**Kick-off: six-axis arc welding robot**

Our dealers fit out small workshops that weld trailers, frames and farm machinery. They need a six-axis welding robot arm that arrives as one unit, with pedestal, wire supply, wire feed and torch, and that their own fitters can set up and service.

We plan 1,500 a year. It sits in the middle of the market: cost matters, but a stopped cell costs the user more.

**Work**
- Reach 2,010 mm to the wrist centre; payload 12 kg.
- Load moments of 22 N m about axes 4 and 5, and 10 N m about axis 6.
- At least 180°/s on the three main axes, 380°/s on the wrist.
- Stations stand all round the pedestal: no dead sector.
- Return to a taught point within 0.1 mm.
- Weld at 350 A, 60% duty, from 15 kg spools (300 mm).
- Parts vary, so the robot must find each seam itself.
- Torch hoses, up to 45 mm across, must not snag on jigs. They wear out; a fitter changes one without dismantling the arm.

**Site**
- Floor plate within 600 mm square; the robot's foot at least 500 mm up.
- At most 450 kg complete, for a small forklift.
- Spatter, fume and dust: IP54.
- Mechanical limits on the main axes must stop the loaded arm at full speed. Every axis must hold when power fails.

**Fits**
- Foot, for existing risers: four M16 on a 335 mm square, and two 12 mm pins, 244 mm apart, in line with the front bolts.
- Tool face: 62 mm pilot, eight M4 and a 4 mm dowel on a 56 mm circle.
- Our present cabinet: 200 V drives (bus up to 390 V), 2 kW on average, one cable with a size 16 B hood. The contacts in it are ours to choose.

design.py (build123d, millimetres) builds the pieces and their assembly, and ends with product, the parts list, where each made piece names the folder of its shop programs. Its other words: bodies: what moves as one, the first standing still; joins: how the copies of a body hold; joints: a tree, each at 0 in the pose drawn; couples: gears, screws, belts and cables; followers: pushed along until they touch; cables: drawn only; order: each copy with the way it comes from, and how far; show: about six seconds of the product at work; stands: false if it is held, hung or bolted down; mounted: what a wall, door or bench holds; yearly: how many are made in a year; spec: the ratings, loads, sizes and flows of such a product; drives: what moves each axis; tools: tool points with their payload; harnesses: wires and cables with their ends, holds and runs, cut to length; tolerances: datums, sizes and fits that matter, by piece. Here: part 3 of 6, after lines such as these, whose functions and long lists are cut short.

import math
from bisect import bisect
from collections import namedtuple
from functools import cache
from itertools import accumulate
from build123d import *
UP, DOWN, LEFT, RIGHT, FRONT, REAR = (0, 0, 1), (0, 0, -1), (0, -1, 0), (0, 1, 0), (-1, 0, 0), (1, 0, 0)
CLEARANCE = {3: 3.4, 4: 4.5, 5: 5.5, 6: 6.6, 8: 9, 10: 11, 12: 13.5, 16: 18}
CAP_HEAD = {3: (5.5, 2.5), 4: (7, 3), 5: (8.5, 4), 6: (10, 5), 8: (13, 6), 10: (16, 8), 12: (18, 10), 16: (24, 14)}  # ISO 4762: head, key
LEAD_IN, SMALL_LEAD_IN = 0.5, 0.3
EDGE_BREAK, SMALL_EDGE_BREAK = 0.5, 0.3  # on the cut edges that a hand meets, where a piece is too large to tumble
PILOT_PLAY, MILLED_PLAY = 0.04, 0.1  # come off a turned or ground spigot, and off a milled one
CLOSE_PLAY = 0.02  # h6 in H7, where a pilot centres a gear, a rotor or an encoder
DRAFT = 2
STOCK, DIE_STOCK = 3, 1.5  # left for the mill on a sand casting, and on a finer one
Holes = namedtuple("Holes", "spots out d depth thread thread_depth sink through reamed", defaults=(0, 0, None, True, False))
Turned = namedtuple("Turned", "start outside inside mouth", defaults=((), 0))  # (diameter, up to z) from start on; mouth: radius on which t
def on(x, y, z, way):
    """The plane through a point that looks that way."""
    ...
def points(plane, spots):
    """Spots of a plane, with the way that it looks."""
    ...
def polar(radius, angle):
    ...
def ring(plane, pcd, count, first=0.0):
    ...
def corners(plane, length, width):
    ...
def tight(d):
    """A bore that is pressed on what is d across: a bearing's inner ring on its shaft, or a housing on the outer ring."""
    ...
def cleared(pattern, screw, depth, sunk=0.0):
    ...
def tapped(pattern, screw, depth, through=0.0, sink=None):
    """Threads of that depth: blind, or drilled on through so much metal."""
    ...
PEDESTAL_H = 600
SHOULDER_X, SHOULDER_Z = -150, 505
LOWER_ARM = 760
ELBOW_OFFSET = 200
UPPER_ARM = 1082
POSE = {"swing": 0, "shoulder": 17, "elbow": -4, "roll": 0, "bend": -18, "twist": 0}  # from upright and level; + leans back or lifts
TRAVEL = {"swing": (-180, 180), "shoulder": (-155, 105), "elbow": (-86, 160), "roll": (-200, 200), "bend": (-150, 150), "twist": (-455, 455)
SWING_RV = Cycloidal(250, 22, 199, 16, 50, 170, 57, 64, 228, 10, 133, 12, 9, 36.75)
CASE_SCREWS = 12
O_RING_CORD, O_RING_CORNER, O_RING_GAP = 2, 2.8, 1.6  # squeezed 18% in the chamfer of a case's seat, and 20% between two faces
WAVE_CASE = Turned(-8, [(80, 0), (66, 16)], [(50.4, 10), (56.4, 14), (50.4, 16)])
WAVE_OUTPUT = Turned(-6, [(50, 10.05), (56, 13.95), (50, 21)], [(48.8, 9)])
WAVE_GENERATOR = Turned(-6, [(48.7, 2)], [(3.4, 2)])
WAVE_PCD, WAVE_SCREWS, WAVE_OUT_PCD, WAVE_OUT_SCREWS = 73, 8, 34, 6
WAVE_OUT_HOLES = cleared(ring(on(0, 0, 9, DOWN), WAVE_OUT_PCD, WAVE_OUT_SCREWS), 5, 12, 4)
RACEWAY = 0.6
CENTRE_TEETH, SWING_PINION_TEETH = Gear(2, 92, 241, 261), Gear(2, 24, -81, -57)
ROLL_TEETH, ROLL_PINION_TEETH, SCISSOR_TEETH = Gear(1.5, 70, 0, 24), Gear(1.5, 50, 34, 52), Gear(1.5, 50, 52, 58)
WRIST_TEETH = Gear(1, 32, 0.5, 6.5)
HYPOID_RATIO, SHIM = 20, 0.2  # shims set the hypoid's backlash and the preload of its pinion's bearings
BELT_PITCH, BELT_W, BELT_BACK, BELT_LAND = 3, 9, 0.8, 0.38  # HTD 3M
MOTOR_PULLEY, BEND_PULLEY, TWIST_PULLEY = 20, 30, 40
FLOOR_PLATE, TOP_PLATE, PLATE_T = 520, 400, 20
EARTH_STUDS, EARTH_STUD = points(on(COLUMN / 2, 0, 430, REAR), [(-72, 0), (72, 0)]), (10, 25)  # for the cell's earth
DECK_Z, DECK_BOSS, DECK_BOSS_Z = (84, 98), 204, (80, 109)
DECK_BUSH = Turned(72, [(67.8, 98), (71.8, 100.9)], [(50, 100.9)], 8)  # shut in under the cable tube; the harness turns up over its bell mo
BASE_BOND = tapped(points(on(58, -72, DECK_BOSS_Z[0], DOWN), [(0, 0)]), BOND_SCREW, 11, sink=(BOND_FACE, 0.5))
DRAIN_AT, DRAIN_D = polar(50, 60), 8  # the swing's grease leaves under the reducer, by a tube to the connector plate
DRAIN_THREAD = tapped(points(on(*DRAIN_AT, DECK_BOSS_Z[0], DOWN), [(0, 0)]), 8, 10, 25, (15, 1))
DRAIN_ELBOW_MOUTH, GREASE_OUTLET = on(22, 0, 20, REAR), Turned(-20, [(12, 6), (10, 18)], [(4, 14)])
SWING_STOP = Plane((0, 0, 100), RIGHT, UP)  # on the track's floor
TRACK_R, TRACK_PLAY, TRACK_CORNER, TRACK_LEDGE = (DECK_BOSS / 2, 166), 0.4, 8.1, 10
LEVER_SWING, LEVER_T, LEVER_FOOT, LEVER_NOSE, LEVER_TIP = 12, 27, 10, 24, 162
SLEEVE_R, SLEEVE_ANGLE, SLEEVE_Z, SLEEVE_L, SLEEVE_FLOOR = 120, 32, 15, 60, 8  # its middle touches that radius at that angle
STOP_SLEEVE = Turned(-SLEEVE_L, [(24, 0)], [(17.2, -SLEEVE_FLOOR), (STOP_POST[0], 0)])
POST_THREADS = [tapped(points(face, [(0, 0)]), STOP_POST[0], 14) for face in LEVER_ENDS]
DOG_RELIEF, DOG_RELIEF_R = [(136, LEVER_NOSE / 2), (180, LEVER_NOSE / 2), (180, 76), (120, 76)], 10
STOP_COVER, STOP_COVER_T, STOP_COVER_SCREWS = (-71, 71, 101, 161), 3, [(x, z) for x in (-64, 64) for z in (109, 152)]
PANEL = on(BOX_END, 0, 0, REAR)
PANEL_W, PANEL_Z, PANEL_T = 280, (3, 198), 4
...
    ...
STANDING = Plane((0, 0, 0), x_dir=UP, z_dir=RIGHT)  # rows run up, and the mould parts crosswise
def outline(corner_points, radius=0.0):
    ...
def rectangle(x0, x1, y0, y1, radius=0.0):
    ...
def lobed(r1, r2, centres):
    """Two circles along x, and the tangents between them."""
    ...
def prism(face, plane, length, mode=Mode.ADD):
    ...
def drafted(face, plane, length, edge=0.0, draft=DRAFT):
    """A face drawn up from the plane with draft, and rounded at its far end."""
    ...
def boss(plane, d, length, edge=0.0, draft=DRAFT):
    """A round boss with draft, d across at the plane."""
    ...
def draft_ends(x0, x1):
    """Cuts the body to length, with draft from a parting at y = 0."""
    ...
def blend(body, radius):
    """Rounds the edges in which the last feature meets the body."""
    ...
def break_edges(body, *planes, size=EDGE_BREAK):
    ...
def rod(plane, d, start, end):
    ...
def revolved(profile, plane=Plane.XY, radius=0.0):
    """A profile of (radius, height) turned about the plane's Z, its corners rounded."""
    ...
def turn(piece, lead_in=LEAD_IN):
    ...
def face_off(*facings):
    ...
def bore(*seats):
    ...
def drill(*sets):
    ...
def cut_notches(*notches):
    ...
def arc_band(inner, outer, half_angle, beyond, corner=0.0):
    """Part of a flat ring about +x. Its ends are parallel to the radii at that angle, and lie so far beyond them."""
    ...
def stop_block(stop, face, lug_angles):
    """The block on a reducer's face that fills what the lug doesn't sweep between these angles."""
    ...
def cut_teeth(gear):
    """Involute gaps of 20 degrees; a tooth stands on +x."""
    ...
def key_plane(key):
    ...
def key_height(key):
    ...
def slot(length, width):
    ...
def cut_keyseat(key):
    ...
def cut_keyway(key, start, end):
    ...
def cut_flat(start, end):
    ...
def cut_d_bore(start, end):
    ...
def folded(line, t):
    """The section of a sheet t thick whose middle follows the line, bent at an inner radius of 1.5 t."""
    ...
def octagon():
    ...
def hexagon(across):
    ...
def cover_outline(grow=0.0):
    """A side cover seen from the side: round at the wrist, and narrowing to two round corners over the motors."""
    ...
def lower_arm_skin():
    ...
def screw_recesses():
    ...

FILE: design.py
@cache
def lower_arm_hollow():
    with BuildPart() as room:
        add(sculpted(ARM_ROOM, STANDING, (12, "flat"), (12, "flat")))
        add([boss(on(x, ARM_PARTING, z, LEFT), ARM_WINDOW_D + 4, 85) for x, z in ARM_WINDOWS])
        add([boss(Plane(spot, z_dir=LEFT), 28, 19, draft=10) for spot in ARM_CLIP_THREADS.spots], mode=Mode.SUBTRACT)
        for start, end, width in LUG_RIBS:
            prism(rectangle(-width / 2, width / 2, start, end, 10), Plane.XZ, -ARM_CLIP_Y, Mode.SUBTRACT)
    return room.part


def make_lower_arm():
    with BuildPart() as arm:
        add(lower_arm_skin())
        add([lower_arm_hollow(), *screw_recesses()], mode=Mode.SUBTRACT)
        face_off(*ARM_FACES)
        bore(*ARM_SEATS)
        drill(HUB_HOLES, HEAD_HOLES, ARM_CLIP_THREADS, ARM_USER_THREADS, ARM_INNER_THREADS, INNER_BOSS_THREADS, ARM_BOND, *ARM_PORTS,
              *BUFFER_THREADS[0], *BUFFER_THREADS[1])
        cut_notches(*ARM_NOTCHES)
    return arm.part

@cache
def elbow_skin():
    roll_axis = on(ROLL_FRONT.origin.X, 0, ELBOW_OFFSET, REAR)
    rear, (pad_w, pad_h), pad = GEAR_FACE.origin.X, FEEDER_PAD_SIZE, FEEDER_PAD.origin
    with BuildPart() as skin:
        prism(lobed(*GEAR_CASE_R, ROLL_CENTRES), GEAR_FACE.offset(10), -GEAR_CASE_L - 20)
        draft_ends(rear - GEAR_CASE_L, rear + 8)
        add(revolved(ROLL_HOUSING, roll_axis, 3))
        blend(skin, 4)
        add([drafted(outline(NECK, 12), Plane.XZ, way * NECK_W, 8) for way in (1, -1)])
        add([boss(on(0, 0, 0, LEFT), ELBOW_BARREL, ELBOW_LIP, 8), boss(on(0, 0, 0, RIGHT), ELBOW_BARREL, ELBOW_CASE.origin.Y + STOCK)])
        blend(skin, 8)
        add([drafted(rectangle(60, pad.X + 5, pad.Z - pad_h / 2, pad.Z + pad_h / 2, 8), Plane.XZ, -pad.Y - way * pad_w / 2, 3) for way in (1, -1)])
        blend(skin, 8)
        add(drafted(rectangle(-16, 16, -27, 27, 10), ELBOW_FACES[5].plane.offset(-12), 12 + STOCK))
        blend(skin, 8)
        add([drafted(rectangle(x - 9, x + 9, ELBOW_OFFSET + 50, BACK_LUG_TOP, 4), Plane.XZ, way * 14, 2) for x in BACK_LUGS for way in (1, -1)])
        add([boss(on(x, y + 12, ELBOW_OFFSET, LEFT), d, 12, 1.5, 8) for x, y, d in PORT_BOSSES])
        blend(skin, 2)
        add([drafted(outline(NECK_POCKET, 12), Plane.XZ.offset(way * (NECK_W + 1)), -way * (NECK_W + 1 - NECK_WEB / 2), 4, 3) for way in (1, -1)], mode=Mode.SUBTRACT)
        blend(skin, 4)
        add(boss(on(0, 0, 0, LEFT), MOTOR_RECESS + 1, 60, draft=-3), mode=Mode.SUBTRACT)
        add(stop_block(ELBOW_STOP, ELBOW_CASE, [90 - angle for angle in TRAVEL["elbow"]]))
    return skin.part


@cache
def elbow_hollow():
    """The roll shaft's tunnel with the gear chamber behind it."""
    with BuildPart() as room:
        add(revolved(ROLL_ROOM, on(ROLL_FRONT.origin.X, 0, ELBOW_OFFSET, REAR)))
        add(rod(on(GEAR_FACE.origin.X, ROLL_CENTRES, ELBOW_OFFSET, REAR), PINION_ROOM[0], -PINION_ROOM[1], 20))
    return room.part


@cache
def elbow_barrel_hollow():
    with BuildPart() as room:
        add(rod(ELBOW_MOTOR, MOTOR_RECESS + 1, STOCK, ELBOW_MOTOR.origin.Y))
        add(rod(ELBOW_CASE, 102, -ELBOW_CASE.origin.Y, STOCK))
    return room.part


def make_elbow_housing():
    with BuildPart() as housing:
        add(elbow_skin())
        add([elbow_hollow(), elbow_barrel_hollow()], mode=Mode.SUBTRACT)
        face_off(*ELBOW_FACES, SOCKET_BACK_FACE)
        bore(*ELBOW_SEATS)
        drill(ELBOW_CASE_THREADS, ELBOW_MOTOR_THREADS, ROLL_BEARING_THREADS, COVER_THREADS, COVER_DOWEL_SEATS, FEEDER_PAD_THREADS,
              ELBOW_CLIP_THREADS, USER_THREAD, *ELBOW_PORTS, PIN_PORT, BACK_LUG_THREADS)
        cut_notches(ELBOW_NOTCH)
    return housing.part


@cache
def arm_tube_skin():
    with BuildPart() as skin:
        add(sculpted(TUBE_ROWS, Plane.XZ))
        add([drafted(rectangle(*TUBE_RIB, 4), Plane.XZ, way * TUBE_RIB_W / 2, 2) for way in (1, -1)])
        fillet(skin.edges(Select.NEW).sort_by(SortBy.LENGTH)[-2:], 3)
        for face, d, flare in ((FORK_END, TUBE_FLANGE, 18), (-TUBE_ROOT, TUBE_COLLAR, 40)):
            add(revolved([(0, -8), (d / 2, -8), (d / 2, TUBE_FLANGE_T + 1), (TUBE_NECK / 2 + 1, TUBE_FLANGE_T + 2), (43, TUBE_FLANGE_T + flare),
                          (0, TUBE_FLANGE_T + flare)], face))
        draft_ends(FORK_END.origin.X - 7, TUBE_ROOT.origin.X + 7)
    return skin.part


@cache
def arm_tube_hollow():
    return rod(FORK_END, TUBE_BORE, -30, 430)


def make_arm_tube():
    with BuildPart() as tube:
        add(arm_tube_skin())
        add(arm_tube_hollow(), mode=Mode.SUBTRACT)
        for plane, d, start, end in TUBE_ENDS:
            add(revolved([(d / 2, start), (TUBE_COLLAR, start), (TUBE_COLLAR, end), (d / 2, end)], plane), mode=Mode.SUBTRACT)
        bore(ROOT_BORE)
        drill(TUBE_HOLES, TUBE_ROOT_HOLES, *TUBE_DOWELS)
    return tube.part


def belt_pocket():
    """The pocket under a side cover, less the bosses of its screws."""
    depth = FORK_HALF + STOCK - FORK_FLOOR
    with BuildPart() as pocket:
        add(drafted(cover_outline(-FORK_RIM), Plane.XY.offset(STOCK), -depth, draft=3))
        add([boss(on(u, v, STOCK - depth, UP), SCREW_BOSS + 1, depth, draft=3) for u, v in SIDE_SCREWS], mode=Mode.SUBTRACT)
    return pocket.part


@cache
def fork_skin():
    with BuildPart() as skin:
        add([drafted(cover_outline(2.5), side.offset(-FORK_HALF), FORK_HALF + STOCK, draft=1.5) for side in (LEFT_SIDE, RIGHT_SIDE)])
        add(sculpted(BELLY_ROWS, Plane.XZ))
        blend(skin, 8)
        draft_ends(-100, FORK_END.origin.X + 5)
        add([side * belt_pocket() for side in (LEFT_SIDE, RIGHT_SIDE)], mode=Mode.SUBTRACT)
        add(boss(RIGHT_SIDE.offset(-6), PIVOT_BOSS, 6 + STOCK, draft=5))
        blend(skin, 4)
        add(drafted(rectangle(*BEND_MARK_LUG, 3), FORK_NOTCH.plane.offset(-10), 10))
    return skin.part


def fork_slot():
    """The gap between the beams, seen from above."""
    return outline(FORK_SLOT + [(x, -y) for x, y in FORK_SLOT[::-1]], 38)


@cache
def fork_hollow():
    start, end, half_h, half_w = MOTOR_ROOM
    with BuildPart() as room:
        prism(fork_slot(), Plane.XY.offset(-70), 160)
        add(boss(on(0, -FORK_GAP - 1, 0, RIGHT), BEND_BOSS + 1, FORK_GAP + 1 + BEND_BOSS_Y + STOCK, 2, 1), mode=Mode.SUBTRACT)
        add([rod(Plane.YZ, LINER_MOUTH, start - 30, start + 20), rod(LEFT_SIDE, FORK_SEATS[0].cored, -40, 0)])
        add(sculpted(BELLY_ROOM, Plane.XZ))
        prism(rectangle(start, end, -half_h, half_h, 8), LEFT_SIDE.offset(-FORK_HALF - half_w), 2 * half_w)
        add([rod(BULKHEAD, FORK_SEATS[2].cored, 0, 30), rod(BULKHEAD, FORK_SEATS[3].cored, -30, 0)])
    return room.part


def make_fork():
    with BuildPart() as fork:
        add(fork_skin())
        add(fork_hollow(), mode=Mode.SUBTRACT)
        face_off(*FORK_FACES, *FORK_INNER_FACES)
        break_edges(fork, LEFT_SIDE, RIGHT_SIDE)
        break_edges(fork, FORK_END, size=SMALL_EDGE_BREAK)
        bore(*FORK_SEATS)
        drill(*SIDE_THREADS, *MOTOR_PLATE_THREADS, BEND_REDUCER_THREADS, GROMMET_HOLES, *FORK_USER_THREADS, FORK_THREADS, FORK_DOWEL)
        cut_notches(FORK_NOTCH)
    return fork.part


def make_fork_liner():
    with BuildPart() as liner:
        with BuildSketch():
            Circle(LINER_D / 2)
            Circle(LINER_D / 2 - LINER_WALL, mode=Mode.SUBTRACT)
        extrude(amount=LINER_L)
    return liner.part


@cache
def side_cover_room():
    with BuildPart() as room:
        add(drafted(cover_outline(-COVER_WALL), Plane.XY, COVER_H - COVER_WALL, COVER_EDGE - COVER_WALL, 3))
        add([boss(on(u, v, 0, UP), SCREW_BOSS, COVER_H, draft=-3) for u, v in SIDE_SCREWS], mode=Mode.SUBTRACT)
    return room.part


def make_side_cover():
    with BuildPart() as cover:
        add(drafted(cover_outline(), Plane.XY, COVER_H, COVER_EDGE, 3))
        add(side_cover_room(), mode=Mode.SUBTRACT)
        add([revolved(COVER_HOLE, on(u, v, 0, UP)) for u, v in SIDE_SCREWS], mode=Mode.SUBTRACT)
    return cover.part


def wrist_skin(stock=0.0):
    root = WRIST_REAR.origin.X - 12
    with BuildPart() as skin:
        add(rod(WRIST_FRONT, WRIST_D, WRIST_FRONT.origin.X - WRIST_REAR.origin.X, stock))
        prism(rectangle(*NOSE_PAD, 4), WRIST_REAR, WRIST_FRONT.origin.X - WRIST_REAR.origin.X - stock)
        for way, end in ((LEFT, -LEFT_CHEEK.origin.Y), (RIGHT, -LEFT_CHEEK.origin.Y)):
            prism(outline([(0, -CHEEK_R + 1), (0, CHEEK_R - 1), (root, CHEEK_ROOT), (root, -CHEEK_ROOT)]), on(0, way[1] * CHEEK_GAP, 0, way), end - CHEEK_GAP - 1)
        add(rod(on(0, 0, 0, LEFT), 2 * CHEEK_R, CHEEK_GAP, stock - LEFT_CHEEK.origin.Y))
        prism(lobed(*LID_R, 2 * TRAIN_STEP), GEAR_CHEEK.offset(stock), CHEEK_GAP - GEAR_CHEEK.origin.Y - stock)
        add(rod(WRIST_FRONT, WRIST_SEATS[0].cored, -60, stock), mode=Mode.SUBTRACT)
    return skin.part


def make_wrist_body():
    width, depth = GEAR_POCKET
    with BuildPart() as body:
        add(wrist_skin())
        prism(slot(2 * TRAIN_STEP + width, width), TRAIN[1], depth, Mode.SUBTRACT)
        face_off(*WRIST_FACES)
        bore(*WRIST_SEATS)
        drill(CHEEK_THREADS, LID_THREADS, LID_DOWEL_SEATS, FLANGE_CAP_THREADS, SWIVEL_THREADS, *WRIST_PORTS)
    return body.part


# ---------------------------------------------------------------- in the base and on the turret

def pierce(spots, d):
    """Round holes in the open sketch."""
    for spot in spots:
        add(Pos(*spot) * Face(Wire.make_circle(d / 2)), mode=Mode.SUBTRACT)


def flat_spots(pattern):
    return [(spot.X, spot.Y) for spot in pattern[0]]


def make_connector_plate():
    with BuildPart() as plate:
        with BuildSketch():
            add(rectangle(-PANEL_W / 2, PANEL_W / 2, *PANEL_Z, 5))
            pierce(PANEL_SCREWS, CLEARANCE[5])
            with Locations(SOCKET_AT):
                RectangleRounded(*SOCKET_CUTOUT, 3, mode=Mode.SUBTRACT)
        extrude(amount=PANEL_T)
        drill(SOCKET_THREADS, BOARD_THREADS, BATTERY_THREADS, USER_SOCKET_THREAD, EARTH_THREADS, GREASE_OUTLET_THREAD)
    return plate.part


def make_junction_board():
    with BuildPart() as board:
        with BuildSketch():
            Rectangle(*BOARD[:2])
            with GridLocations(*BOARD_SCREWS, 2, 2):
                Circle(1.6, mode=Mode.SUBTRACT)
        extrude(amount=BOARD[2])
    return board.part


def make_battery_pack():
    with BuildPart() as pack:
        with BuildSketch():
            RectangleRounded(14, BATTERY_SCREWS + 8, 3)
            pierce([(0, -BATTERY_SCREWS / 2), (0, BATTERY_SCREWS / 2)], CLEARANCE[3])
        extrude(amount=3)
        with BuildSketch():
            RectangleRounded(*BATTERY[:2], 3)
        extrude(amount=BATTERY[2])
    return pack.part


def make_base_socket():
    width, height, depth = SOCKET_BODY
    with BuildPart() as socket:
        with BuildSketch():
            RectangleRounded(width + 2, height + 23, 4)
            pierce(flat_spots(corners(Plane.XY, *SOCKET_SCREWS)), CLEARANCE[4])
        extrude(amount=5)
        with BuildSketch():
            RectangleRounded(width, height, 5)
        extrude(amount=depth)
        with BuildSketch():
            RectangleRounded(SOCKET_CUTOUT[0] - 2, SOCKET_CUTOUT[1] - 2, 3)
        extrude(amount=-SOCKET_INSERT)
    return socket.part


def make_cable_hood():
    width, height, depth = HOOD_BODY
    with BuildPart() as hood:
        prism(outline(HOOD_OUTLINE, 4), on(-width / 2, 0, 0, REAR), width)
        prism(hexagon(HOOD_GLAND[0]), HOOD_OUTLET, 10)
        add(boss(HOOD_OUTLET, HOOD_GLAND[0] - 2, HOOD_GLAND[1], 4))
        for side in (-1, 1):  # the two locking levers
            for x in (-width / 2 - 2.5, width / 2):
                prism(outline([(side * y, z) for y, z in HOOD_LEVER], 2), on(x, 0, 0, REAR), 2.5)
            add(rod(on(0, side * (height / 2 + 11), 38, REAR), 11, -width / 2, width / 2))
    return hood.part


def make_panel_socket(nose=20):
    with BuildPart() as socket:
        prism(hexagon(24), Plane.XY, 4)
        add(rod(Plane.XY, 20, -USER_SOCKET[0], 0))
        add(rod(Plane.XY, nose, 0, USER_SOCKET[1]))
    return socket.part


def make_user_plug():
    with BuildPart() as plug:
        turn(USER_PLUG)
    return plug.part


def make_user_cap():
    with BuildPart() as cap:
        turn(USER_CAP)
    return cap.part


def make_back_shell(name):
    with BuildPart() as shell:
        turn(Turned(0, [(24, 26), (15, BACK_SHELL_L)], [(20, 23), (BACK_SHELLS[name], BACK_SHELL_L)]))
    return shell.part


def make_earth_bar():
    with BuildPart() as bar:
        with BuildSketch():
            Rectangle(*EARTH_BAR[:2])
            pierce(flat_spots(ring(Plane.XY, EARTH_SCREWS, 2)), CLEARANCE[4])
        extrude(amount=EARTH_BAR[2])
    return bar.part


def make_drain_elbow():
    with BuildPart() as elbow:
        prism(hexagon(12), Plane.XY, 6)
        add([rod(Plane.XY, DRAIN_THREAD.thread, -7, 0), rod(Plane.XY, 11.5, 6, 27), rod(DRAIN_ELBOW_MOUTH, 11, -22, 0)])
        add([rod(Plane.XY, 4.5, -7, 23), rod(DRAIN_ELBOW_MOUTH, 4, -22, 0)], mode=Mode.SUBTRACT)
    return elbow.part


def make_grease_outlet():
    with BuildPart() as outlet:
        turn(GREASE_OUTLET)
        with BuildSketch():
            add(hexagon(17))
            pierce([(0, 0)], 10)
        extrude(amount=5)
    return outlet.part


def stop_lever_skin():
    """Down to the foot it is relieved on each side of the nose for the dog, and round the tip for the washer."""
    foot = Plane.XY.offset(LEVER_FOOT)
    with BuildPart() as skin:
        prism(arc_band(TRACK_R[0] + TRACK_PLAY, TRACK_R[1] - TRACK_PLAY, SLEEVE_ANGLE, -SLEEVE_L / 2, 3), Plane.XY, LEVER_T)
        for side in (-1, 1):
            prism(outline([(x, side * y) for x, y in DOG_RELIEF], DOG_RELIEF_R), foot, LEVER_T, Mode.SUBTRACT)
        prism(rectangle(LEVER_TIP, TRACK_R[1], -LEVER_NOSE, LEVER_NOSE), foot, LEVER_T, Mode.SUBTRACT)
    return skin.part


def make_stop_lever():
    with BuildPart() as lever:
        add(stop_lever_skin())
        drill(*POST_THREADS)
    return lever.part


@cache
def make_stop_sleeve():
    with BuildPart() as sleeve:
        turn(STOP_SLEEVE)
    return sleeve.part


def make_stop_cover():
    with BuildPart() as cover:
        with BuildSketch():
            add(rectangle(*STOP_COVER, 5))
            pierce(STOP_COVER_SCREWS, CLEARANCE[5])
        extrude(amount=STOP_COVER_T)
    return cover.part


def make_deck_bush():
    with BuildPart() as bush:
        turn(DECK_BUSH)
    return bush.part


def make_swing_dog():
    with BuildPart() as dog:
        turn(SWING_DOG)
    return dog.part


def make_harness_seal():
    with BuildPart() as seal:
        turn(HARNESS_SEAL, 1)
    return seal.part


def make_cable_tube():
    with BuildPart() as tube:
        turn(CABLE_TUBE)
    return tube.part


def make_centre_gear():
    with BuildPart() as gear:
        turn(CENTRE_GEAR)
        cut_teeth(CENTRE_TEETH)
        drill(CENTRE_GEAR_THREADS)
    return gear.part


def make_swing_pinion():
    with BuildPart() as pinion:
        turn(SWING_PINION)
        cut_teeth(SWING_PINION_TEETH)
        drill(KEYWAY_RELIEF)
        cut_keyway(DRIVE_KEY, KEYWAY_RELIEF.spots[0].Z, 0)
    return pinion.part


def make_cable_guide():
    middle = GUIDE_T / 2
    with BuildPart() as guide:
        prism(folded([(GUIDE_FOOT, middle), (middle, middle), (middle, 110)], GUIDE_T), on(-50, 0, 0, REAR), 170)
        prism(outline(GUIDE_OUTLINE), Plane.XZ.offset(1), -GUIDE_FOOT - 2, Mode.INTERSECT)
        drill(GUIDE_HOLES, GUIDE_CLIP_THREAD, Holes(*points(Plane.XZ, GUIDE_TIES), GUIDE_TIE_D, GUIDE_T))
    return guide.part


def make_turret_clip_plate():
    with BuildPart() as plate:
        with BuildSketch():
            add(outline(TURRET_CLIP_PLATE, 8))
            pierce(TURRET_CLIP_BOSSES, CLEARANCE[6])
        extrude(amount=CLIP_PLATE_T)
        drill(TURRET_PLATE_THREADS)
    return plate.part


def make_elbow_clip_plate():
    with BuildPart() as plate:
        with BuildSketch():
            add(outline(ELBOW_CLIP_PLATE, 8))
            pierce([(spot.X, spot.Z) for spot in ELBOW_CLIP_THREADS.spots], CLEARANCE[6])
        extrude(amount=CLIP_PLATE_T)
        drill(ELBOW_PLATE_THREADS)
    return plate.part


def make_socket_tab():
    length, width = SOCKET_TAB
    with BuildPart() as tab:
        prism(rectangle(-length / 2, length / 2, 0, width, 3), Plane.XY, CLIP_PLATE_T)
        drill(SOCKET_TAB_THREADS)
    return tab.part


# ---------------------------------------------------------------- cycloidal reducers; z runs from the case's seat toward the output

def make_reducer_case(rv):
    bore_d, race = rv.carrier + 0.2, rv.carrier + 10.2
    with BuildPart() as case:
        turn(Turned(-rv.pilot_l, [(rv.pilot - CLOSE_PLAY, 0), (rv.flange, rv.flange_t), (rv.pilot, rv.body_l)], [(bore_d, 0), (race, 30), (bore_d, rv.body_l)]))
        drill(case_holes(rv))
    return case.part


def case_holes(rv):
    return cleared(ring(Plane.XY.offset(rv.flange_t), rv.pcd, CASE_SCREWS), rv.screw, rv.flange_t)


def carrier_threads(rv):
    return tapped(ring(Plane.XY.offset(rv.length), rv.out_pcd, rv.out_count), rv.out_screw, 22)

def make_reducer_carrier(rv):
    recess = (SWING_SUN.outside[0][0] + 0.2, 5) if rv is SWING_RV else (38, -9)
    with BuildPart() as carrier:
        turn(Turned(2 - rv.pilot_l, [(rv.carrier - PILOT_PLAY, 0.05), (rv.carrier + 10, 29.95), (rv.carrier - PILOT_PLAY, rv.length)], [recess, (rv.bore, rv.length)]))
        drill(carrier_threads(rv))
        if rv is SWING_RV:  # the grease's way past a crank
            add(rod(on(DRAIN_AT[0], -DRAIN_AT[1], 0, UP), DRAIN_D, -rv.pilot_l, rv.length), mode=Mode.SUBTRACT)
    return carrier.part


def make_swing_sun():
    with BuildPart() as sun:
        turn(SWING_SUN)
        drill(SUN_HOLES)
    return sun.part


def make_input_gear():
    with BuildPart() as gear:
        turn(INPUT_GEAR)
        cut_keyway(DRIVE_KEY, SHAFT_END, 0)
    return gear.part


# ---------------------------------------------------------------- large motor; z runs from the flange's face toward the encoder

def motor_square():
    with BuildSketch() as square:
        Rectangle(MOTOR_SQUARE, MOTOR_SQUARE)
        Circle(MOTOR_CORNERS / 2, mode=Mode.INTERSECT)
    return square.face()


def make_motor_flange():
    with BuildPart() as flange:
        turn(MOTOR_FLANGE_SPIGOTS)
        add(drafted(motor_square(), Plane.XY, MOTOR_FLANGE_T))
        bore(FLANGE_SEAT)
        drill(FLANGE_HOLES, TIE_THREADS)
    return flange.part


def make_motor_frame():
    width, depth = LEAD_NOTCH
    with BuildPart() as frame:
        with BuildSketch(Plane.XY.offset(MOTOR_FLANGE_T)):
            add(octagon())
            pierce(flat_spots(TIE_HOLES), FRAME_HOLE)
        extrude(amount=FRAME_END - MOTOR_FLANGE_T)
        bore(*FRAME_SEATS)
        prism(rectangle(0, MOTOR_OCTAGON, -width / 2, width / 2), Plane.XY.offset(FRAME_END), -depth, Mode.SUBTRACT)
    return frame.part


def make_motor_shield():
    with BuildPart() as shield:
        turn(MOTOR_SHIELD_SPIGOT)
        add(drafted(octagon(), Plane.XY.offset(FRAME_END), SHIELD_END - FRAME_END))
        bore(SHIELD_SEAT)
        drill(TIE_HOLES, CAP_THREADS, BRAKE_THREADS)
    return shield.part


def make_motor_shaft():
    with BuildPart() as shaft:
        turn(MOTOR_SHAFT)
        cut_keyseat(DRIVE_KEY)
        cut_keyseat(BRAKE_KEY)
        drill(SHAFT_END_THREAD, SHAFT_TAIL_THREAD)
    return shaft.part


def motor_cap_dome(inset=0.0):
    """The cap's two steps, so far inside its skin. The wall keeps its thickness round each bend."""
    profile = [(max(r - inset, 0), max(z - inset, SHIELD_END)) for r, z in CAP_PROFILE]
    shoulder, throat = CAP_CORNER + CAP_WALL - inset, CAP_CORNER + inset
    with BuildPart() as dome:
        with BuildSketch(Plane.XZ) as half:
            add(outline([(0, SHIELD_END), *profile]))
            for corner, radius in zip(profile[1:], (shoulder, throat, shoulder)):
                fillet(half.vertices().sort_by_distance(corner)[0], radius)
        revolve(axis=Axis.Z)
    return dome.part


def motor_cap_room():
    return motor_cap_dome(CAP_WALL)


def make_motor_cap():
    with BuildPart() as cap:
        add(motor_cap_dome())
        add(drafted(octagon(), SHIELD, CAP_WALL))
        blend(cap, CAP_CORNER)
        add(motor_cap_room(), mode=Mode.SUBTRACT)
        add([rod(Plane(spot), CLEARANCE[4], 0, CAP_WALL) for spot in CAP_THREADS.spots], mode=Mode.SUBTRACT)
        add([rod(socket, d + 0.6, -12, 0) for socket, d in ((BRAKE_SOCKET, 12), (ENCODER_SOCKET, 16))], mode=Mode.SUBTRACT)
    return cap.part


def lead_block():
    width, low, high = LEAD_BLOCK
    return Solid.extrude(Pos(Z=low) * rectangle(50, POWER_SOCKET.origin.X, -width / 2, width / 2), (0, 0, high - low))


def make_stator(stack):
    start, bore_d = STACK_END - stack, ROTOR_D + 2 * AIR_GAP
    flat, post = MOTOR_OCTAGON / 2 + 0.3, POWER_SOCKET.origin.X
    with BuildPart() as stator:
        turn(Turned(start - END_WINDING, [(106, start), (STATOR_D + STATOR_SHRINK, STACK_END), (106, STACK_END + END_WINDING)],
                    [(74, start), (bore_d, STACK_END), (74, STACK_END + END_WINDING)]))
        add(lead_block())
        prism(rectangle(flat, 2 * post - flat, -16, 16, 4), Plane.XY.offset(FRAME_END), -30)
        add(rod(POWER_SOCKET, 23, -14, 0))
    return stator.part


def make_lead_potting():
    """What fills the frame's notch round the stator's leads."""
    width, depth = LEAD_NOTCH
    with BuildPart() as potting:
        prism(rectangle(STATOR_D / 2, MOTOR_OCTAGON / 2, -width / 2, width / 2), Plane.XY.offset(FRAME_END), -depth)
        add(lead_block(), mode=Mode.SUBTRACT)
    return potting.part


def make_rotor(stack):
    with BuildPart() as rotor:
        turn(Turned(STACK_END - stack, [(ROTOR_D, STACK_END)], [(32, STACK_END)]))
    return rotor.part


def make_brake():
    with BuildPart() as brake:
        turn(BRAKE)
        add(rod(BRAKE_SOCKET, 12, -11, 0))
        drill(BRAKE_HOLES, ENCODER_THREADS)
    return brake.part


def make_brake_disc():
    with BuildPart() as disc:
        turn(BRAKE_DISC)
        cut_keyway(BRAKE_KEY, SHIELD_END, 120)
    return disc.part


def make_encoder():
    with BuildPart() as encoder:
        turn(ENCODER)
        add(rod(ENCODER_SOCKET, 16, -11, 0))
        drill(ENCODER_HOLES)
    return encoder.part


def make_encoder_disc():
    with BuildPart() as disc:
        turn(ENCODER_DISC)
    return disc.part


# ---------------------------------------------------------------- strain wave unit and small motors

def make_wave_case():
    with BuildPart() as case:
        turn(WAVE_CASE)
        drill(cleared(ring(on(0, 0, WAVE_CASE.start, DOWN), WAVE_PCD, WAVE_SCREWS, 22.5), 3, -WAVE_CASE.start))
    return case.part


def make_wave_output():
    with BuildPart() as output:
        turn(WAVE_OUTPUT, 0.2)
        drill(WAVE_OUT_HOLES)
    return output.part


def make_wave_generator():
    with BuildPart() as generator:
        turn(WAVE_GENERATOR)
        cut_d_bore(WAVE_GENERATOR.start, 0)
    return generator.part


def servo_threads(servo):
    end = tapped(points(on(0, 0, servo.shaft_l, UP), [(0, 0)]), 3, 8)
    return end, tapped(ring(Plane.XY, servo.pcd, 2, 45), 4, 7)


def make_servo_case(servo):
    """The shaft leaves the flange, on z = 0, toward +z; brake and encoder lie at the far end."""
    half = servo.square / 2
    with BuildPart() as case:
        prism(rectangle(-half, half, -half, half, 4), Plane.XY, -8)
        with BuildSketch():
            Rectangle(servo.square, servo.square)
            Rectangle(servo.square + 1, servo.square + 1, rotation=45, mode=Mode.INTERSECT)
        extrude(amount=-servo.length)
        add(rod(Plane.XY, servo.pilot - PILOT_PLAY, 0, 2.5))
        add([rod(mouth, d, -9, 0) for mouth, d in SERVO_SOCKETS[servo]])
        add([rod(Plane.XY, 8.1, -80, 3), rod(Plane.XY, half + 1, -56.1, -15.9)], mode=Mode.SUBTRACT)
        drill(cleared(ring(on(0, 0, -8, DOWN), servo.pcd, 4, 45), 4, 8) if servo is ROLL_SERVO else servo_threads(servo)[1])
    return case.part


def make_servo_rotor(servo):
    with BuildPart() as rotor:
        turn(Turned(-79, [(8, -56), (servo.square / 2, -16), (8, servo.shaft_l)]))
        cut_flat(servo.shaft_l - PULLEY_BORE_L, servo.shaft_l)
        drill(servo_threads(servo)[0])
    return rotor.part


# ---------------------------------------------------------------- roll drive

def make_roll_retainer():
    with BuildPart() as retainer:
        turn(ROLL_RETAINER)
        drill(ROLL_OUTER_HOLES)
        cut_notches(RETAINER_NOTCH)
    return retainer.part


def make_roll_flange():
    with BuildPart() as flange:
        turn(ROLL_FLANGE)
        drill(ROLL_FLANGE_HOLES, ROLL_FLANGE_THREADS, *ROLL_FLANGE_DOWELS)
        cut_notches(ROLL_FLANGE_NOTCH)
    return flange.part


def make_roll_shaft():
    with BuildPart() as shaft:
        turn(ROLL_SHAFT)
        cut_keyseat(ROLL_KEY)
        drill(ROLL_SHAFT_THREADS, ROLL_SHAFT_DOWEL)
    return shaft.part


def make_roll_gear():
    with BuildPart() as gear:
        turn(ROLL_GEAR)
        cut_teeth(ROLL_TEETH)
        cut_keyway(ROLL_KEY, 0, ROLL_GEAR.outside[-1][1])
    return gear.part


def make_roll_pinion():
    with BuildPart() as pinion:
        turn(ROLL_PINION)
        cut_teeth(ROLL_PINION_TEETH)
        face_off(*SPRING_POCKETS[UP])
        drill(ROLL_PINION_THREADS, SCISSOR_THREADS, PINION_PIN_HOLES)
    return pinion.part


def make_scissor_gear():
    with BuildPart() as gear:
        turn(SCISSOR_GEAR)
        cut_teeth(SCISSOR_TEETH)
        face_off(*SPRING_POCKETS[DOWN])
        drill(SCISSOR_PIN_HOLES)
    return gear.part


@cache
def make_scissor_spring():
    """As fitted, with ground ends."""
    with BuildPart() as spring:
        with BuildLine():
            coil = Helix(SPRING_FITTED / SPRING_TURNS, SPRING_FITTED, (SPRING_D - SPRING_WIRE) / 2, center=(0, 0, -SPRING_FITTED / 2))
        with BuildSketch(Plane(coil @ 0, z_dir=coil % 0)):
            Circle(SPRING_WIRE / 2)
        sweep(is_frenet=True)
        Box(2 * SPRING_D, 2 * SPRING_D, SPRING_FITTED, mode=Mode.INTERSECT)
    return spring.part


def make_gear_cover():
    with BuildPart() as cover:
        add(gear_cover_skin())
        face_off(*GEAR_COVER_FACES)
        bore(*GEAR_COVER_SEATS)
        drill(GEAR_COVER_HOLES, GEAR_COVER_DOWELS, ROLL_REDUCER_THREADS, GUARD_THREADS, BRANCH_CLIP_THREADS)
    return cover.part


def gear_cover_skin():
    under = Plane.XY.offset(-DIE_STOCK)
    with BuildPart() as skin:
        add(drafted(lobed(*GEAR_CASE_R, ROLL_CENTRES), under, GEAR_COVER_T - 2 + DIE_STOCK, 2))
        add(boss(under, GEAR_COVER_BOSS[0] + 3, GEAR_COVER_BOSS[1] + 2 * DIE_STOCK))
        blend(skin, 2)
        add(boss(on(ROLL_CENTRES, 0, 0, UP), 86, GEAR_COVER_T + DIE_STOCK))
        add([boss(Plane(seat.plane.origin).offset(-DIE_STOCK), seat.cored, 42, draft=-DRAFT) for seat in GEAR_COVER_SEATS], mode=Mode.SUBTRACT)
    return skin.part


def make_bore_guard():
    with BuildPart() as guard:
        turn(BORE_GUARD)
        drill(BORE_GUARD_HOLES, GUARD_STRAND_HOLES)
        cut_notches(*GUARD_SLITS)
    return guard.part


def make_motor_adapter():
    with BuildPart() as adapter:
        turn(MOTOR_ADAPTER)
        drill(ADAPTER_HOLES, ADAPTER_THREADS)
    return adapter.part


# ---------------------------------------------------------------- wrist drives

def make_motor_plate():
    with BuildPart() as plate:
        with BuildSketch():
            RectangleRounded(*MOTOR_PLATE[:2], 4)
            Circle(WRIST_SERVO.pilot / 2 + 0.15, mode=Mode.SUBTRACT)
            pierce(flat_spots(servo_threads(WRIST_SERVO)[1]), CLEARANCE[4])
            with Locations(*MOTOR_PLATE_SLOTS):  # the belt is tightened along these
                SlotOverall(8, CLEARANCE[4], mode=Mode.SUBTRACT)
        extrude(amount=MOTOR_PLATE[2])
    return plate.part


def pitch_radius(teeth):
    return teeth * BELT_PITCH / (2 * math.pi)


def make_pulley(teeth):
    tips = 2 * (pitch_radius(teeth) - BELT_LAND)
    with BuildPart() as pulley:
        turn(Turned(0, [(10.5, 0.5), (tips + 3.5, 1.2), (tips, PULLEY_W - 0.7), (tips + 3.5, PULLEY_W)], [(3.4, PULLEY_BORE_L + 1.5), (6.5, PULLEY_W)]), 0.2)
        with BuildSketch(Plane.XY.offset(1.2)):
            with PolarLocations(tips / 2 - 0.3, teeth):
                Circle(0.98)
        extrude(amount=PULLEY_W - 1.9, mode=Mode.SUBTRACT)
        cut_d_bore(0, PULLEY_BORE_L)
    return pulley.part


def make_belt(teeth, motor_at):
    """The band from land to back, round the driven pulley at the origin and the motor's; its teeth are left off"""
    big, small, centres = pitch_radius(teeth), pitch_radius(MOTOR_PULLEY), math.hypot(*motor_at)
    with BuildPart() as belt:
        with BuildSketch():
            add(lobed(big + BELT_BACK, small + BELT_BACK, centres))
            add(lobed(big - BELT_LAND, small - BELT_LAND, centres), mode=Mode.SUBTRACT)
        extrude(amount=BELT_W)
    return belt.part


def make_input_cap():
    with BuildPart() as cap:
        turn(INPUT_CAP)
        drill(INPUT_CAP_HOLES, INPUT_CAP_PORTS)
    return cap.part


def make_bend_shaft():
    with BuildPart() as shaft:
        turn(BEND_SHAFT, SMALL_LEAD_IN)
        for start, end in BEND_FLATS:
            cut_flat(start, end)
        drill(PULLEY_THREAD, GENERATOR_THREAD)
    return shaft.part


def make_twist_shaft():
    with BuildPart() as shaft:
        turn(TWIST_SHAFT, SMALL_LEAD_IN)
        cut_flat(*BEND_FLATS[1])
        cut_keyseat(WRIST_KEY)
        drill(PULLEY_THREAD)
    return shaft.part


def make_idler_shaft():
    with BuildPart() as shaft:
        turn(IDLER_SHAFT, SMALL_LEAD_IN)
        cut_keyseat(WRIST_KEY)
    return shaft.part


def make_wrist_gear():
    with BuildPart() as gear:
        turn(WRIST_GEAR, SMALL_LEAD_IN)
        cut_teeth(WRIST_TEETH)
        cut_keyway(WRIST_KEY, 0, GEAR_POCKET[1])
    return gear.part


def make_gear_lid():
    with BuildPart() as lid:
        prism(lobed(*LID_R, 2 * TRAIN_STEP), Plane.XY, LID_T)
        bore(*LID_SEATS)
        drill(LID_HOLES, LID_DOWEL_HOLES, PIVOT_THREADS, LID_PORT)
        cut_notches(LID_NOTCH)
    return lid.part


def make_pivot():
    with BuildPart() as pivot:
        turn(PIVOT)
        drill(PIVOT_HOLES)
    return pivot.part


def make_hypoid_pinion():
    with BuildPart() as pinion:
        turn(HYPOID_PINION, SMALL_LEAD_IN)
        cut_keyseat(WRIST_KEY)
        drill(PINION_THREAD)
    return pinion.part


def make_pinion_screw():
    with BuildPart() as screw:
        turn(Turned(-8, [(PINION_THREAD.thread, 0), (12, 1)]), 0.2)
        prism(hexagon(2.5), Plane.XY.offset(1), -2.5, Mode.SUBTRACT)
    return screw.part


def make_hypoid_ring():
    with BuildPart() as wheel:
        turn(HYPOID_RING)
        drill(HYPOID_HOLES)
    return wheel.part


def make_ring_shim():
    with BuildPart() as shim:
        with BuildSketch():
            Circle(HYPOID_RING.outside[-1][0] / 2)
            Circle(HYPOID_RING.inside[-1][0] / 2 + 0.1, mode=Mode.SUBTRACT)
            pierce(flat_spots(HYPOID_HOLES), HYPOID_HOLES.d)
        extrude(amount=SHIM)
    return shim.part


def make_tool_flange():
    with BuildPart() as flange:
        turn(TOOL_FLANGE, SMALL_LEAD_IN)
        drill(TOOL_THREADS, TOOL_DOWEL, HYPOID_THREADS)
        cut_notches(TOOL_NOTCH)
    return flange.part


def make_flange_cap():
    with BuildPart() as cap:
        turn(FLANGE_CAP)
        drill(FLANGE_CAP_HOLES)
        cut_notches(FLANGE_CAP_NOTCH)
    return cap.part


# ---------------------------------------------------------------- welding gear

def make_torch_adapter():
    with BuildPart() as adapter:
        turn(TORCH_ADAPTER)
        drill(TORCH_ADAPTER_HOLES, TORCH_THREADS, *ADAPTER_DOWELS)
    return adapter.part


def make_torch_mount():
    with BuildPart() as mount:
        add(revolved(TORCH_MOUNT))
        add(rod(TORCH_SOCKET, 11, -8, 0))
        drill(TORCH_HOLES, MOUNT_DOWEL, MOUNT_THREADS)
    return mount.part


def make_torch_swivel():
    """The standing half of the torch's rotary joint for current, gas, wire and signals. It runs on the mount's journal."""
    with BuildPart() as swivel:
        turn(TORCH_SWIVEL, SMALL_LEAD_IN)
        with BuildSketch(Plane.XY.offset(TORCH_SWIVEL.start)):
            with GridLocations(SWIVEL_FLATS + 10, 0, 2, 1):
                Rectangle(10, SWIVEL_FLATS)
        extrude(amount=8, mode=Mode.SUBTRACT)
    return swivel.part


def make_torch_coupling():
    with BuildPart() as coupling:
        turn(TORCH_COUPLING)
        with BuildSketch(Plane.XY.offset(TORCH_COUPLING.start)):
            with PolarLocations(COUPLING_D / 2, 4):  # for a split tube spanner
                Rectangle(COUPLING_D / 3, COUPLING_SLOT)
        extrude(amount=COUPLING_SLOT, mode=Mode.SUBTRACT)
    return coupling.part


def make_feeder_plug():
    with BuildPart() as plug:
        turn(FEEDER_PLUG, 1)
    return plug.part


def make_swivel_arm():
    """Keeps the swivel from turning, by its flats, and leaves it free to float."""
    (length, width, t), body = SWIVEL_ARM, TORCH_SWIVEL.outside[0][0]
    with BuildPart() as arm:
        with BuildSketch():
            SlotOverall(length, width, rotation=90)
            Circle(body / 2 + 5)
            pierce([(0, -SWIVEL_PCD / 2), (0, SWIVEL_PCD / 2)], CLEARANCE[4])
        extrude(amount=-t)
        with BuildSketch():
            Circle((body + SWIVEL_FLOAT) / 2)
            Rectangle(SWIVEL_FLATS + SWIVEL_FLOAT, length, mode=Mode.INTERSECT)
        extrude(amount=-t, mode=Mode.SUBTRACT)
    return arm.part


def nozzle_seat():
    """Where the neck ends: it bends toward +y, which is down."""
    along, across = polar(1, NECK_ANGLE)
    z = TORCH_MOUNT[-1][1] + NECK_STRAIGHT + NECK_BEND * across + NECK_END * along
    return Plane((0, NECK_BEND * (1 - along) + NECK_END * across, z), x_dir=REAR, z_dir=(0, across, along))


def make_torch_neck():
    start, seat = TORCH_MOUNT[-1][1], nozzle_seat()
    with BuildPart() as neck:
        with BuildLine() as path:
            straight = Line((0, 0, start), (0, 0, start + NECK_STRAIGHT))
            bend = TangentArc(straight @ 1, seat.offset(-NECK_END).origin, tangent=UP)
            Line(bend @ 1, seat.origin)
        with BuildSketch(Plane.XY.offset(start)):
            Circle(NECK_D / 2)
            Circle(2.5, mode=Mode.SUBTRACT)
        sweep(path=path.line)
        add(revolved(NOZZLE, seat))
        add(rod(seat, 1.4, 0, NOZZLE[-1][1]), mode=Mode.SUBTRACT)
    return neck.part

def make_sensor_bracket():
    t, (root, tip) = SENSOR_BRACKET_T, (depth - SENSOR_BRACKET_Y for depth in SENSOR_FLANGES)
    web, side = t / 2 - SENSOR_BRACKET_Y, (SENSOR_BRACKET_W - t) / 2
    with BuildPart() as bracket:
        prism(folded([(root, -side), (web, -side), (web, side), (root, side)], t), Plane.XY.offset(SENSOR_FOOT_T), SENSOR_BRACKET_L - SENSOR_FOOT_T)
        prism(outline([(root, SENSOR_FOOT_T), (0, SENSOR_FOOT_T), (0, SENSOR_BRACKET_L), (tip, SENSOR_BRACKET_L)]), Plane.XZ.offset(-SENSOR_BRACKET_W),
              2 * SENSOR_BRACKET_W, Mode.SUBTRACT)
        drill(SENSOR_HOLES)
    return bracket.part


def make_sensor_foot():
    """Sits on the torch mount with screws of its own, so torch and seam finder come off as one."""
    half = SENSOR_BRACKET_W / 2 + SENSOR_BRACKET_T
    with BuildPart() as foot:
        with BuildSketch():
            add(rectangle(-SENSOR_BRACKET_Y - SENSOR_BRACKET_T, SENSOR_FOOT_END, -half, half, 6))
            SlotCenterPoint((SENSOR_FOOT_END, 0), (0, 0), SENSOR_SADDLE, mode=Mode.SUBTRACT)
            for x, y in flat_spots(TORCH_HOLES)[1:3]:
                SlotCenterPoint((x / 2, y / 2), (x, y), SCREW_RELIEF, mode=Mode.SUBTRACT)
        extrude(amount=SENSOR_FOOT_T)
        drill(SENSOR_FOOT_HOLES)
    return foot.part


def make_seam_finder():
    width, height, length = SENSOR
    back = SENSOR_BRACKET_T - SENSOR_BRACKET_Y
    with BuildPart() as sensor:
        prism(rectangle(back, back + width, -height / 2, height / 2, 4), Plane.XY.offset(SENSOR_AT - length / 2), length)
        add([rod(on(back + width / 2, y, SENSOR_AT + length / 2, UP), 20, -2, 0) for y in (-18, 18)], mode=Mode.SUBTRACT)  # laser and camera
        add(rod(SENSOR_SOCKET, 11, -5, 0))
        drill(SENSOR_THREADS)
    return sensor.part


def make_feeder_bracket():
    t = BRACKET_T
    front, rear, bottom = t / 2, BRACKET_L - t / 2, BRACKET_BOTTOM + t / 2
    with BuildPart() as bracket:
        prism(folded([(front, SHELF_Z), (front, bottom), (rear, bottom), (rear, SHELF_Z)], t), Plane.XZ.offset(-BRACKET_W / 2), BRACKET_W)
        prism(outline(BRACKET_WINDOW, BRACKET_WINDOW_R), on(BRACKET_L - t, 0, 0, REAR), t, Mode.SUBTRACT)
        drill(BRACKET_HOLES)
    return bracket.part


def make_feeder_shelf():
    with BuildPart() as shelf:
        with BuildSketch():
            add(rectangle(*SHELF, 8))
            pierce(FEEDER_FEET, CLEARANCE[6])
        extrude(amount=BRACKET_T)
    return shelf.part


def make_wire_feeder():
    (left, right), (rear, top) = FEEDER_Y, FEEDER_OUTLINE[2]
    back, side = on(rear, 0, 0, REAR), outline(FEEDER_OUTLINE, 4)
    with BuildSketch() as seam:
        add(side)
        offset(amount=-2, mode=Mode.SUBTRACT)
    with BuildPart() as feeder:
        prism(side, Plane.XZ.offset(-right), right - left)
        prism(seam.face(), Plane.XZ.offset(-left - 2), -1.5, Mode.SUBTRACT)  # the side cover's seam
        add([rod(Plane(spot), 18, 0, 5) for spot in FEEDER_THREADS.spots])  # insulating feet
        prism(rectangle(*SHELF, 8), Plane.XY.offset(FEEDER_OUTLINE[0][1]), -2)  # base plate
        prism(rectangle(left + 14, left + 52, 104, top - 14, 3), back, -2, Mode.SUBTRACT)  # the door's edge
        prism(rectangle(20, 54, 120, top - 44, 4), back, 7)
        for y, z in FEEDER_HEADS:
            add(boss(on(rear, y, z, REAR), 8.5, 3, 1.5))
            prism(hexagon(3), on(rear + 3, y, z, REAR), -2, Mode.SUBTRACT)
        add([rod(FEEDER_INLET, 16, -40, 0), rod(FEEDER_INLET, 30, -40, -24), rod(FEEDER_OUTLET, 38, -32, -EURO_L), rod(FEEDER_OUTLET, EURO_THREAD, -32, 0)])
        add([rod(port, d, -20, 0) for port, d in FEEDER_PORTS])
        drill(FEEDER_THREADS)
    return feeder.part


def make_spool_plate():
    with BuildPart() as plate:
        with BuildSketch():
            add(outline(SPOOL_PLATE, 14))
            pierce(SPOOL_BOSSES, CLEARANCE[10])
        extrude(amount=SPOOL_PLATE_T)
        break_edges(plate, Plane.XY, Plane.XY.offset(SPOOL_PLATE_T))
        drill(SPOOL_PLATE_THREADS, SPOOL_CLIP_THREAD)
    return plate.part


def cup(d, height, cone, wall=0.0):
    """A drafted cup with a conical floor, its floor's edge on z = 0; with a wall, the room inside."""
    rim, floor = d / 2 - wall, d / 2 - wall - (height - wall) * math.tan(math.radians(CUP_DRAFT))
    with BuildPart() as solid:
        with BuildSketch(Plane.XZ) as half:
            add(outline([(0, wall - cone), (floor, wall), (rim, height), (0, height)]))
            fillet([v for v in half.vertices() if v.X > 0 and v.Y < height - 1], SHELL_EDGE - wall)
        revolve(axis=Axis.Z)
    return solid.part


def make_spool_shell():
    with BuildPart() as shell:
        add(cup(SHELL_D, SHELL_H, 0))
        add(cup(SHELL_D, SHELL_H, 0, SHELL_WALL), mode=Mode.SUBTRACT)
        drill(SHELL_HOLES, CLIP_RELIEF, WIRE_HOLE, SADDLE_HOLES, *LID_NUT_HOLES)
    return shell.part


def lid_cup(wall=0.0):
    """The lid's cup, stepped out to the band that laps over the shell."""
    rim, foot = LID_D / 2 - wall, LID_H - LID_BAND + wall / 4
    band = rim - (LID_H - foot) * math.tan(math.radians(CUP_DRAFT))
    with BuildPart() as solid:
        add(cup(LID_D - 2 * LID_STEP, LID_H, LID_CONE, wall))
        add(revolved([(0, foot - 4 * LID_STEP), (band - 2 * LID_STEP, foot - 4 * LID_STEP), (band, foot), (rim, LID_H), (0, LID_H)]))
    return solid.part


def make_spool_lid():
    with BuildPart() as lid:
        add(lid_cup())
        add(lid_cup(SHELL_WALL), mode=Mode.SUBTRACT)
        drill(*LID_SCREW_HOLES)
    return lid.part


def outlet_outline():
    low, high = (tuple(OUTLET_MOUTH.from_local_coords((side * OUTLET_H / 2, 0)))[:2] for side in (-1, 1))
    with BuildSketch() as sketch:
        add(outline([(-OUTLET_HEEL, -8), (low[0], -8), low, high, (-OUTLET_HEEL, 4)]))
        with Locations((0, -SADDLE_R)):
            Circle(SADDLE_R, mode=Mode.SUBTRACT)
    return sketch.face()


def make_wire_outlet():
    with BuildPart() as outlet:
        prism(outlet_outline(), Plane.XY.offset(-OUTLET_W / 2), OUTLET_W)
        drill(OUTLET_THREAD, SADDLE_THREADS)
        drill(OUTLET_BORE)
    return outlet.part


def make_spool_spindle():
    with BuildPart() as spindle:
        turn(SPINDLE)
        drill(SPINDLE_HOLES)
    return spindle.part


def make_spool_nut():
    with BuildPart() as nut:
        turn(SPOOL_NUT)
    return nut.part


def make_wire_spool():
    end = SPOOL_START + SPOOL_W
    with BuildPart() as spool:
        turn(Turned(SPOOL_START, [(SPOOL_D, SPOOL_START + 5), (SPOOL_D - 24, end - 5), (SPOOL_D, end)], [(SPOOL_BORE, end)]))
    return spool.part


# ---------------------------------------------------------------- standard parts

@cache
def make_cap_screw(d, length):
    head, key = CAP_HEAD[d]
    with BuildPart() as screw:
        add(revolved([(0, -length), (0.39 * d, -length), (d / 2, 0.12 * d - length), (d / 2, 0), (head / 2, 0), (head / 2, 0.9 * d), (0.45 * head, d), (0, d)]))
        prism(hexagon(key), Plane.XY.offset(d), -0.55 * d, Mode.SUBTRACT)
    return screw.part


@cache
def make_button_screw(d, length):
    with BuildPart() as screw:
        with BuildSketch(Plane.XZ):
            with BuildLine():
                Polyline((0.39 * d, 0.55 * d), (0, 0.55 * d), (0, -length), (d / 2, -length), (d / 2, 0), (0.95 * d, 0), (0.95 * d, 0.08 * d))
                RadiusArc((0.39 * d, 0.55 * d), (0.95 * d, 0.08 * d), d)
            make_face()
        revolve(axis=Axis.Z)
        prism(hexagon(0.62 * d), Plane.XY.offset(0.55 * d), -0.35 * d, Mode.SUBTRACT)
    return screw.part


@cache
def make_lid_nut():
    with BuildPart() as nut:
        turn(LID_NUT, 0.2)
    return nut.part


def make_conduit_fitting():
    with BuildPart() as fitting:
        turn(CONDUIT_FITTING)
    return fitting.part


@cache
def make_buffer(buffer):
    with BuildPart() as pad:
        turn(Turned(-buffer.stud, [(buffer.screw, 0), (buffer.d, buffer.length)]))
    return pad.part


@cache
def make_earth_stud():
    d, length = EARTH_STUD
    with BuildPart() as stud:
        turn(Turned(0, [(2 * d, 8), (d, length)]))
    return stud.part


@cache
def make_earth_nut():
    with BuildPart() as nut:  # ISO 4032 M10
        prism(hexagon(16), Plane.XY, 8.4)
        add(revolved([(5, 0), (7.6, 0), (9.3, 1), (9.3, 7.4), (7.6, 8.4), (5, 8.4)]), mode=Mode.INTERSECT)
    return nut.part


def make_thin_nut(d, across, height):
    corner = round(across / math.sqrt(3) + 0.05, 1)
    with BuildPart() as nut:  # ISO 4035
        prism(hexagon(across), Plane.XY, height)
        add(revolved([(d / 2, 0), (0.47 * across, 0), (corner, 0.2 * height), (corner, 0.8 * height), (0.47 * across, height), (d / 2, height)]), mode=Mode.INTERSECT)
    return nut.part


@cache
def make_wave_washer():
    *rims, t = WAVE_WASHER
    wave = (WAVE_WASHER_HIGH - t) / 2
    edges = [Edge.make_spline([(*polar(d / 2, a), wave + polar(wave, 3 * a)[0]) for a in range(0, 360, 10)], periodic=True) for d in rims]
    with BuildPart() as washer:
        extrude(Face.make_surface_from_curves(*edges), amount=t, dir=UP)
    return washer.part


@cache
def make_plug(d, length):
    with BuildPart() as plug:
        add(rod(Plane.XY, d, -length, 0))
        prism(hexagon(d / 2), Plane.XY, -0.4 * d, Mode.SUBTRACT)
    return plug.part


@cache
def make_washer(bore_d, d, t):
    with BuildPart() as washer:
        with BuildSketch():
            Circle(d / 2)
            Circle(bore_d / 2, mode=Mode.SUBTRACT)
        extrude(amount=t)
    return washer.part


@cache
def make_dowel(d, length):
    with BuildPart() as dowel:
        turn(Turned(0, [(d, length)]), d / 10)
    return dowel.part


def make_diamond_pin(size):
    """Four flats leave the head two lands of the round, on x."""
    r, land = size.head / 2, size.land / 2
    relief = [(-r, land), (0, 0.75 * r), (r, land), (r, size.d), (-r, size.d)]
    with BuildPart() as pin:
        turn(Turned(0, [(size.shank, size.sunk), (size.head, size.length)]), size.d / 10)
        for side in (-1, 1):
            prism(outline([(x, side * y) for x, y in relief]), Plane.XY.offset(size.sunk), size.length, Mode.SUBTRACT)
    return pin.part


@cache
def make_key(key):
    with BuildPart() as piece:
        prism(slot(key.length, key.width), key_plane(key), key_height(key))
    return piece.part


@cache
def make_standoff(d, length, stud):
    with BuildPart() as standoff:
        prism(hexagon(CAP_HEAD[d][0]), Plane.XY, length)
        add(rod(Plane.XY, d, -stud, 0))
        add(rod(Plane.XY, d, length - min(2 * d, length - 2), length), mode=Mode.SUBTRACT)
    return standoff.part


def race(bearing):
    return bearing.bore + 0.32 * (bearing.outside - bearing.bore)


@cache
def make_inner_ring(bearing):
    land, w = race(bearing), bearing.width
    with BuildPart() as inner:
        turn(Turned(0, [(land, 0.3 * w), (land - 2 * RACEWAY, 0.7 * w), (land, w)], [(tight(bearing.bore), w)]), 0.2)
    return inner.part


@cache
def make_outer_ring(bearing):
    """With its rolling elements and seals, which stand back from the faces."""
    land, w = bearing.outside - 0.32 * (bearing.outside - bearing.bore), bearing.width
    lip = race(bearing) + 0.06
    with BuildPart() as outer:
        turn(Turned(0, [(bearing.outside, w)], [(land, 0.3), (lip, 0.3 * w + 0.03), (lip - 2 * RACEWAY, 0.7 * w - 0.03), (lip, w - 0.3), (land, w)]), 0.2)
    return outer.part


@cache
def make_seal(seal):
    r, outer, w = seal.bore / 2, seal.outside / 2 + 0.08, seal.width
    with BuildPart() as lip:
        add(revolved([(r + 0.6, 0), (outer, 0), (outer, w), (outer - 1.2, w), (outer - 1.2, 1.5), (r + 2, 1.5),
                      (r + 2, w - 1), (r + 0.8, w - 1), (r, w - 1.8), (r, w - 2.3)]))
    return lip.part


@cache
def make_o_ring(bore_d):
    with BuildPart() as cord:
        Torus((bore_d + O_RING_CORD) / 2, O_RING_CORD / 2)
    return cord.part


def make_liner_bush():
    with BuildPart() as bush:
        turn(LINER_BUSH, 1)
    return bush.part


@cache
def make_grommet():
    with BuildPart() as grommet:
        turn(GROMMET, SMALL_LEAD_IN)
    return grommet.part


def clip_eye(d):
    """The bundle's middle in a P-clip, whose screw stands on the origin; the bundle runs along y."""
    return -d / 2 - CLIP_REACH, 0, d / 2 + CLIP_WALL


@cache
def make_clip(d):
    eye = Plane(clip_eye(d), z_dir=RIGHT)
    with BuildPart() as clip:
        prism(rectangle(eye.origin.X, CLIP_W / 2, -CLIP_W / 2, CLIP_W / 2), Plane.XY, CLIP_LEGS)
        add(rod(eye, d + 2 * CLIP_WALL - 0.2, -CLIP_W / 2, CLIP_W / 2))
        add([rod(eye, d, -CLIP_W, CLIP_W), rod(Plane.XY, 6.4, 0, CLIP_LEGS)], mode=Mode.SUBTRACT)
    return clip.part


# ---------------------------------------------------------------- places

def at(frame, plane, lift=0.0):
    return frame * plane.offset(lift).location


def heads(frame, holes, lift=0.0):
    """A place for a screw at each hole: on the floor of its counterbore, or so far above its mouth."""
    lift -= holes.sink[1] if holes.sink else 0
    return [at(frame, Plane(spot, z_dir=holes.out), lift) for spot in holes.spots]


def pin_place(frame, holes, pin, k):
    """The place of a pin in one of a pair of holes, with its x square to the line between them."""
    first, second = holes.spots
    return at(frame, Plane(holes.spots[k], (second - first).cross(holes.out), holes.out), -pin.sunk)


def each(frames, holes, lift=0.0):
    return [place for frame in frames for place in heads(frame, holes, lift)]


def clip_at(frame, spot, out, bundle_side, lift=0.0):
    return at(frame, Plane(spot, x_dir=-Vector(bundle_side), z_dir=out), lift)


FLIP = Rot(X=180)
COLUMN_HALVES = [Pos(Z=PLATE_T) * Rot(Z=a) for a in (90, 270)]
BASE = Pos(Z=PEDESTAL_H)
TURRET = BASE * Rot(Z=POSE["swing"])
ARM = TURRET * Pos(SHOULDER_X, 0, SHOULDER_Z) * Rot(Y=POSE["shoulder"])
ELBOW = ARM * Pos(Z=LOWER_ARM) * Rot(Y=POSE["elbow"])
FORK = ELBOW * Pos(-UPPER_ARM, 0, ELBOW_OFFSET) * Rot(X=POSE["roll"])
WRIST = FORK * Rot(Y=POSE["bend"])
NOSE = at(WRIST, on(0, 0, 0, FRONT))
TOOL = NOSE * Rot(Z=POSE["twist"])

PLATE = at(BASE, PANEL)
SOCKET = PLATE * Pos(*SOCKET_AT, PANEL_T)
HOOD = SOCKET * Pos(Z=SOCKET_BODY[2])
USER_SOCKETS = [PLATE * Pos(*USER_SOCKET_AT, PANEL_T), *heads(ELBOW, USER_THREAD)]
BOARD_PLACE, BATTERY_PLACE = PLATE * Pos(*BOARD_AT, -BOARD_LIFT) * FLIP, PLATE * Pos(*BATTERY_AT) * FLIP
MOTORS = [at(TURRET, SWING_MOTOR), at(TURRET, SHOULDER_MOTOR), at(ELBOW, ELBOW_MOTOR)]
ROTORS = [MOTORS[0] * Rot(Z=SWING_MOTOR_ANGLE + 180 / SWING_PINION_TEETH.teeth), *MOTORS[1:]]
SUN = TURRET * Rot(Z=SWING_MOTOR_ANGLE)
CASES = [at(TURRET, SWING_CASE), at(TURRET, SHOULDER_CASE), at(ELBOW, ELBOW_CASE)]
LEVER = at(BASE, SWING_STOP)
DRAIN = at(BASE, on(*DRAIN_AT, DECK_BOSS_Z[0], DOWN), -DRAIN_THREAD.sink[1])
GREASE_OUTLET_PLACE, EARTH_BAR_PLACE = PLATE * Pos(*GREASE_OUTLET_AT, PANEL_T), PLATE * Pos(*EARTH_AT) * FLIP
BONDS = heads(BASE, BASE_BOND) + heads(TURRET, TURRET_BOND) + heads(ARM, ARM_BOND)
STUDS = [Plane(stud, z_dir=EARTH_STUDS[1]).location for stud in EARTH_STUDS[0]]
GUIDE = TURRET * Pos(0, GUIDE_Y, TURRET_PAD_Z)
RETAINER = at(ELBOW, ROLL_FRONT)
ROLL = at(FORK, ROLL_SEAT)
COVER = at(ELBOW, GEAR_FACE)
GUARD = COVER * Pos(Z=GEAR_COVER_BOSS[1]) * FLIP
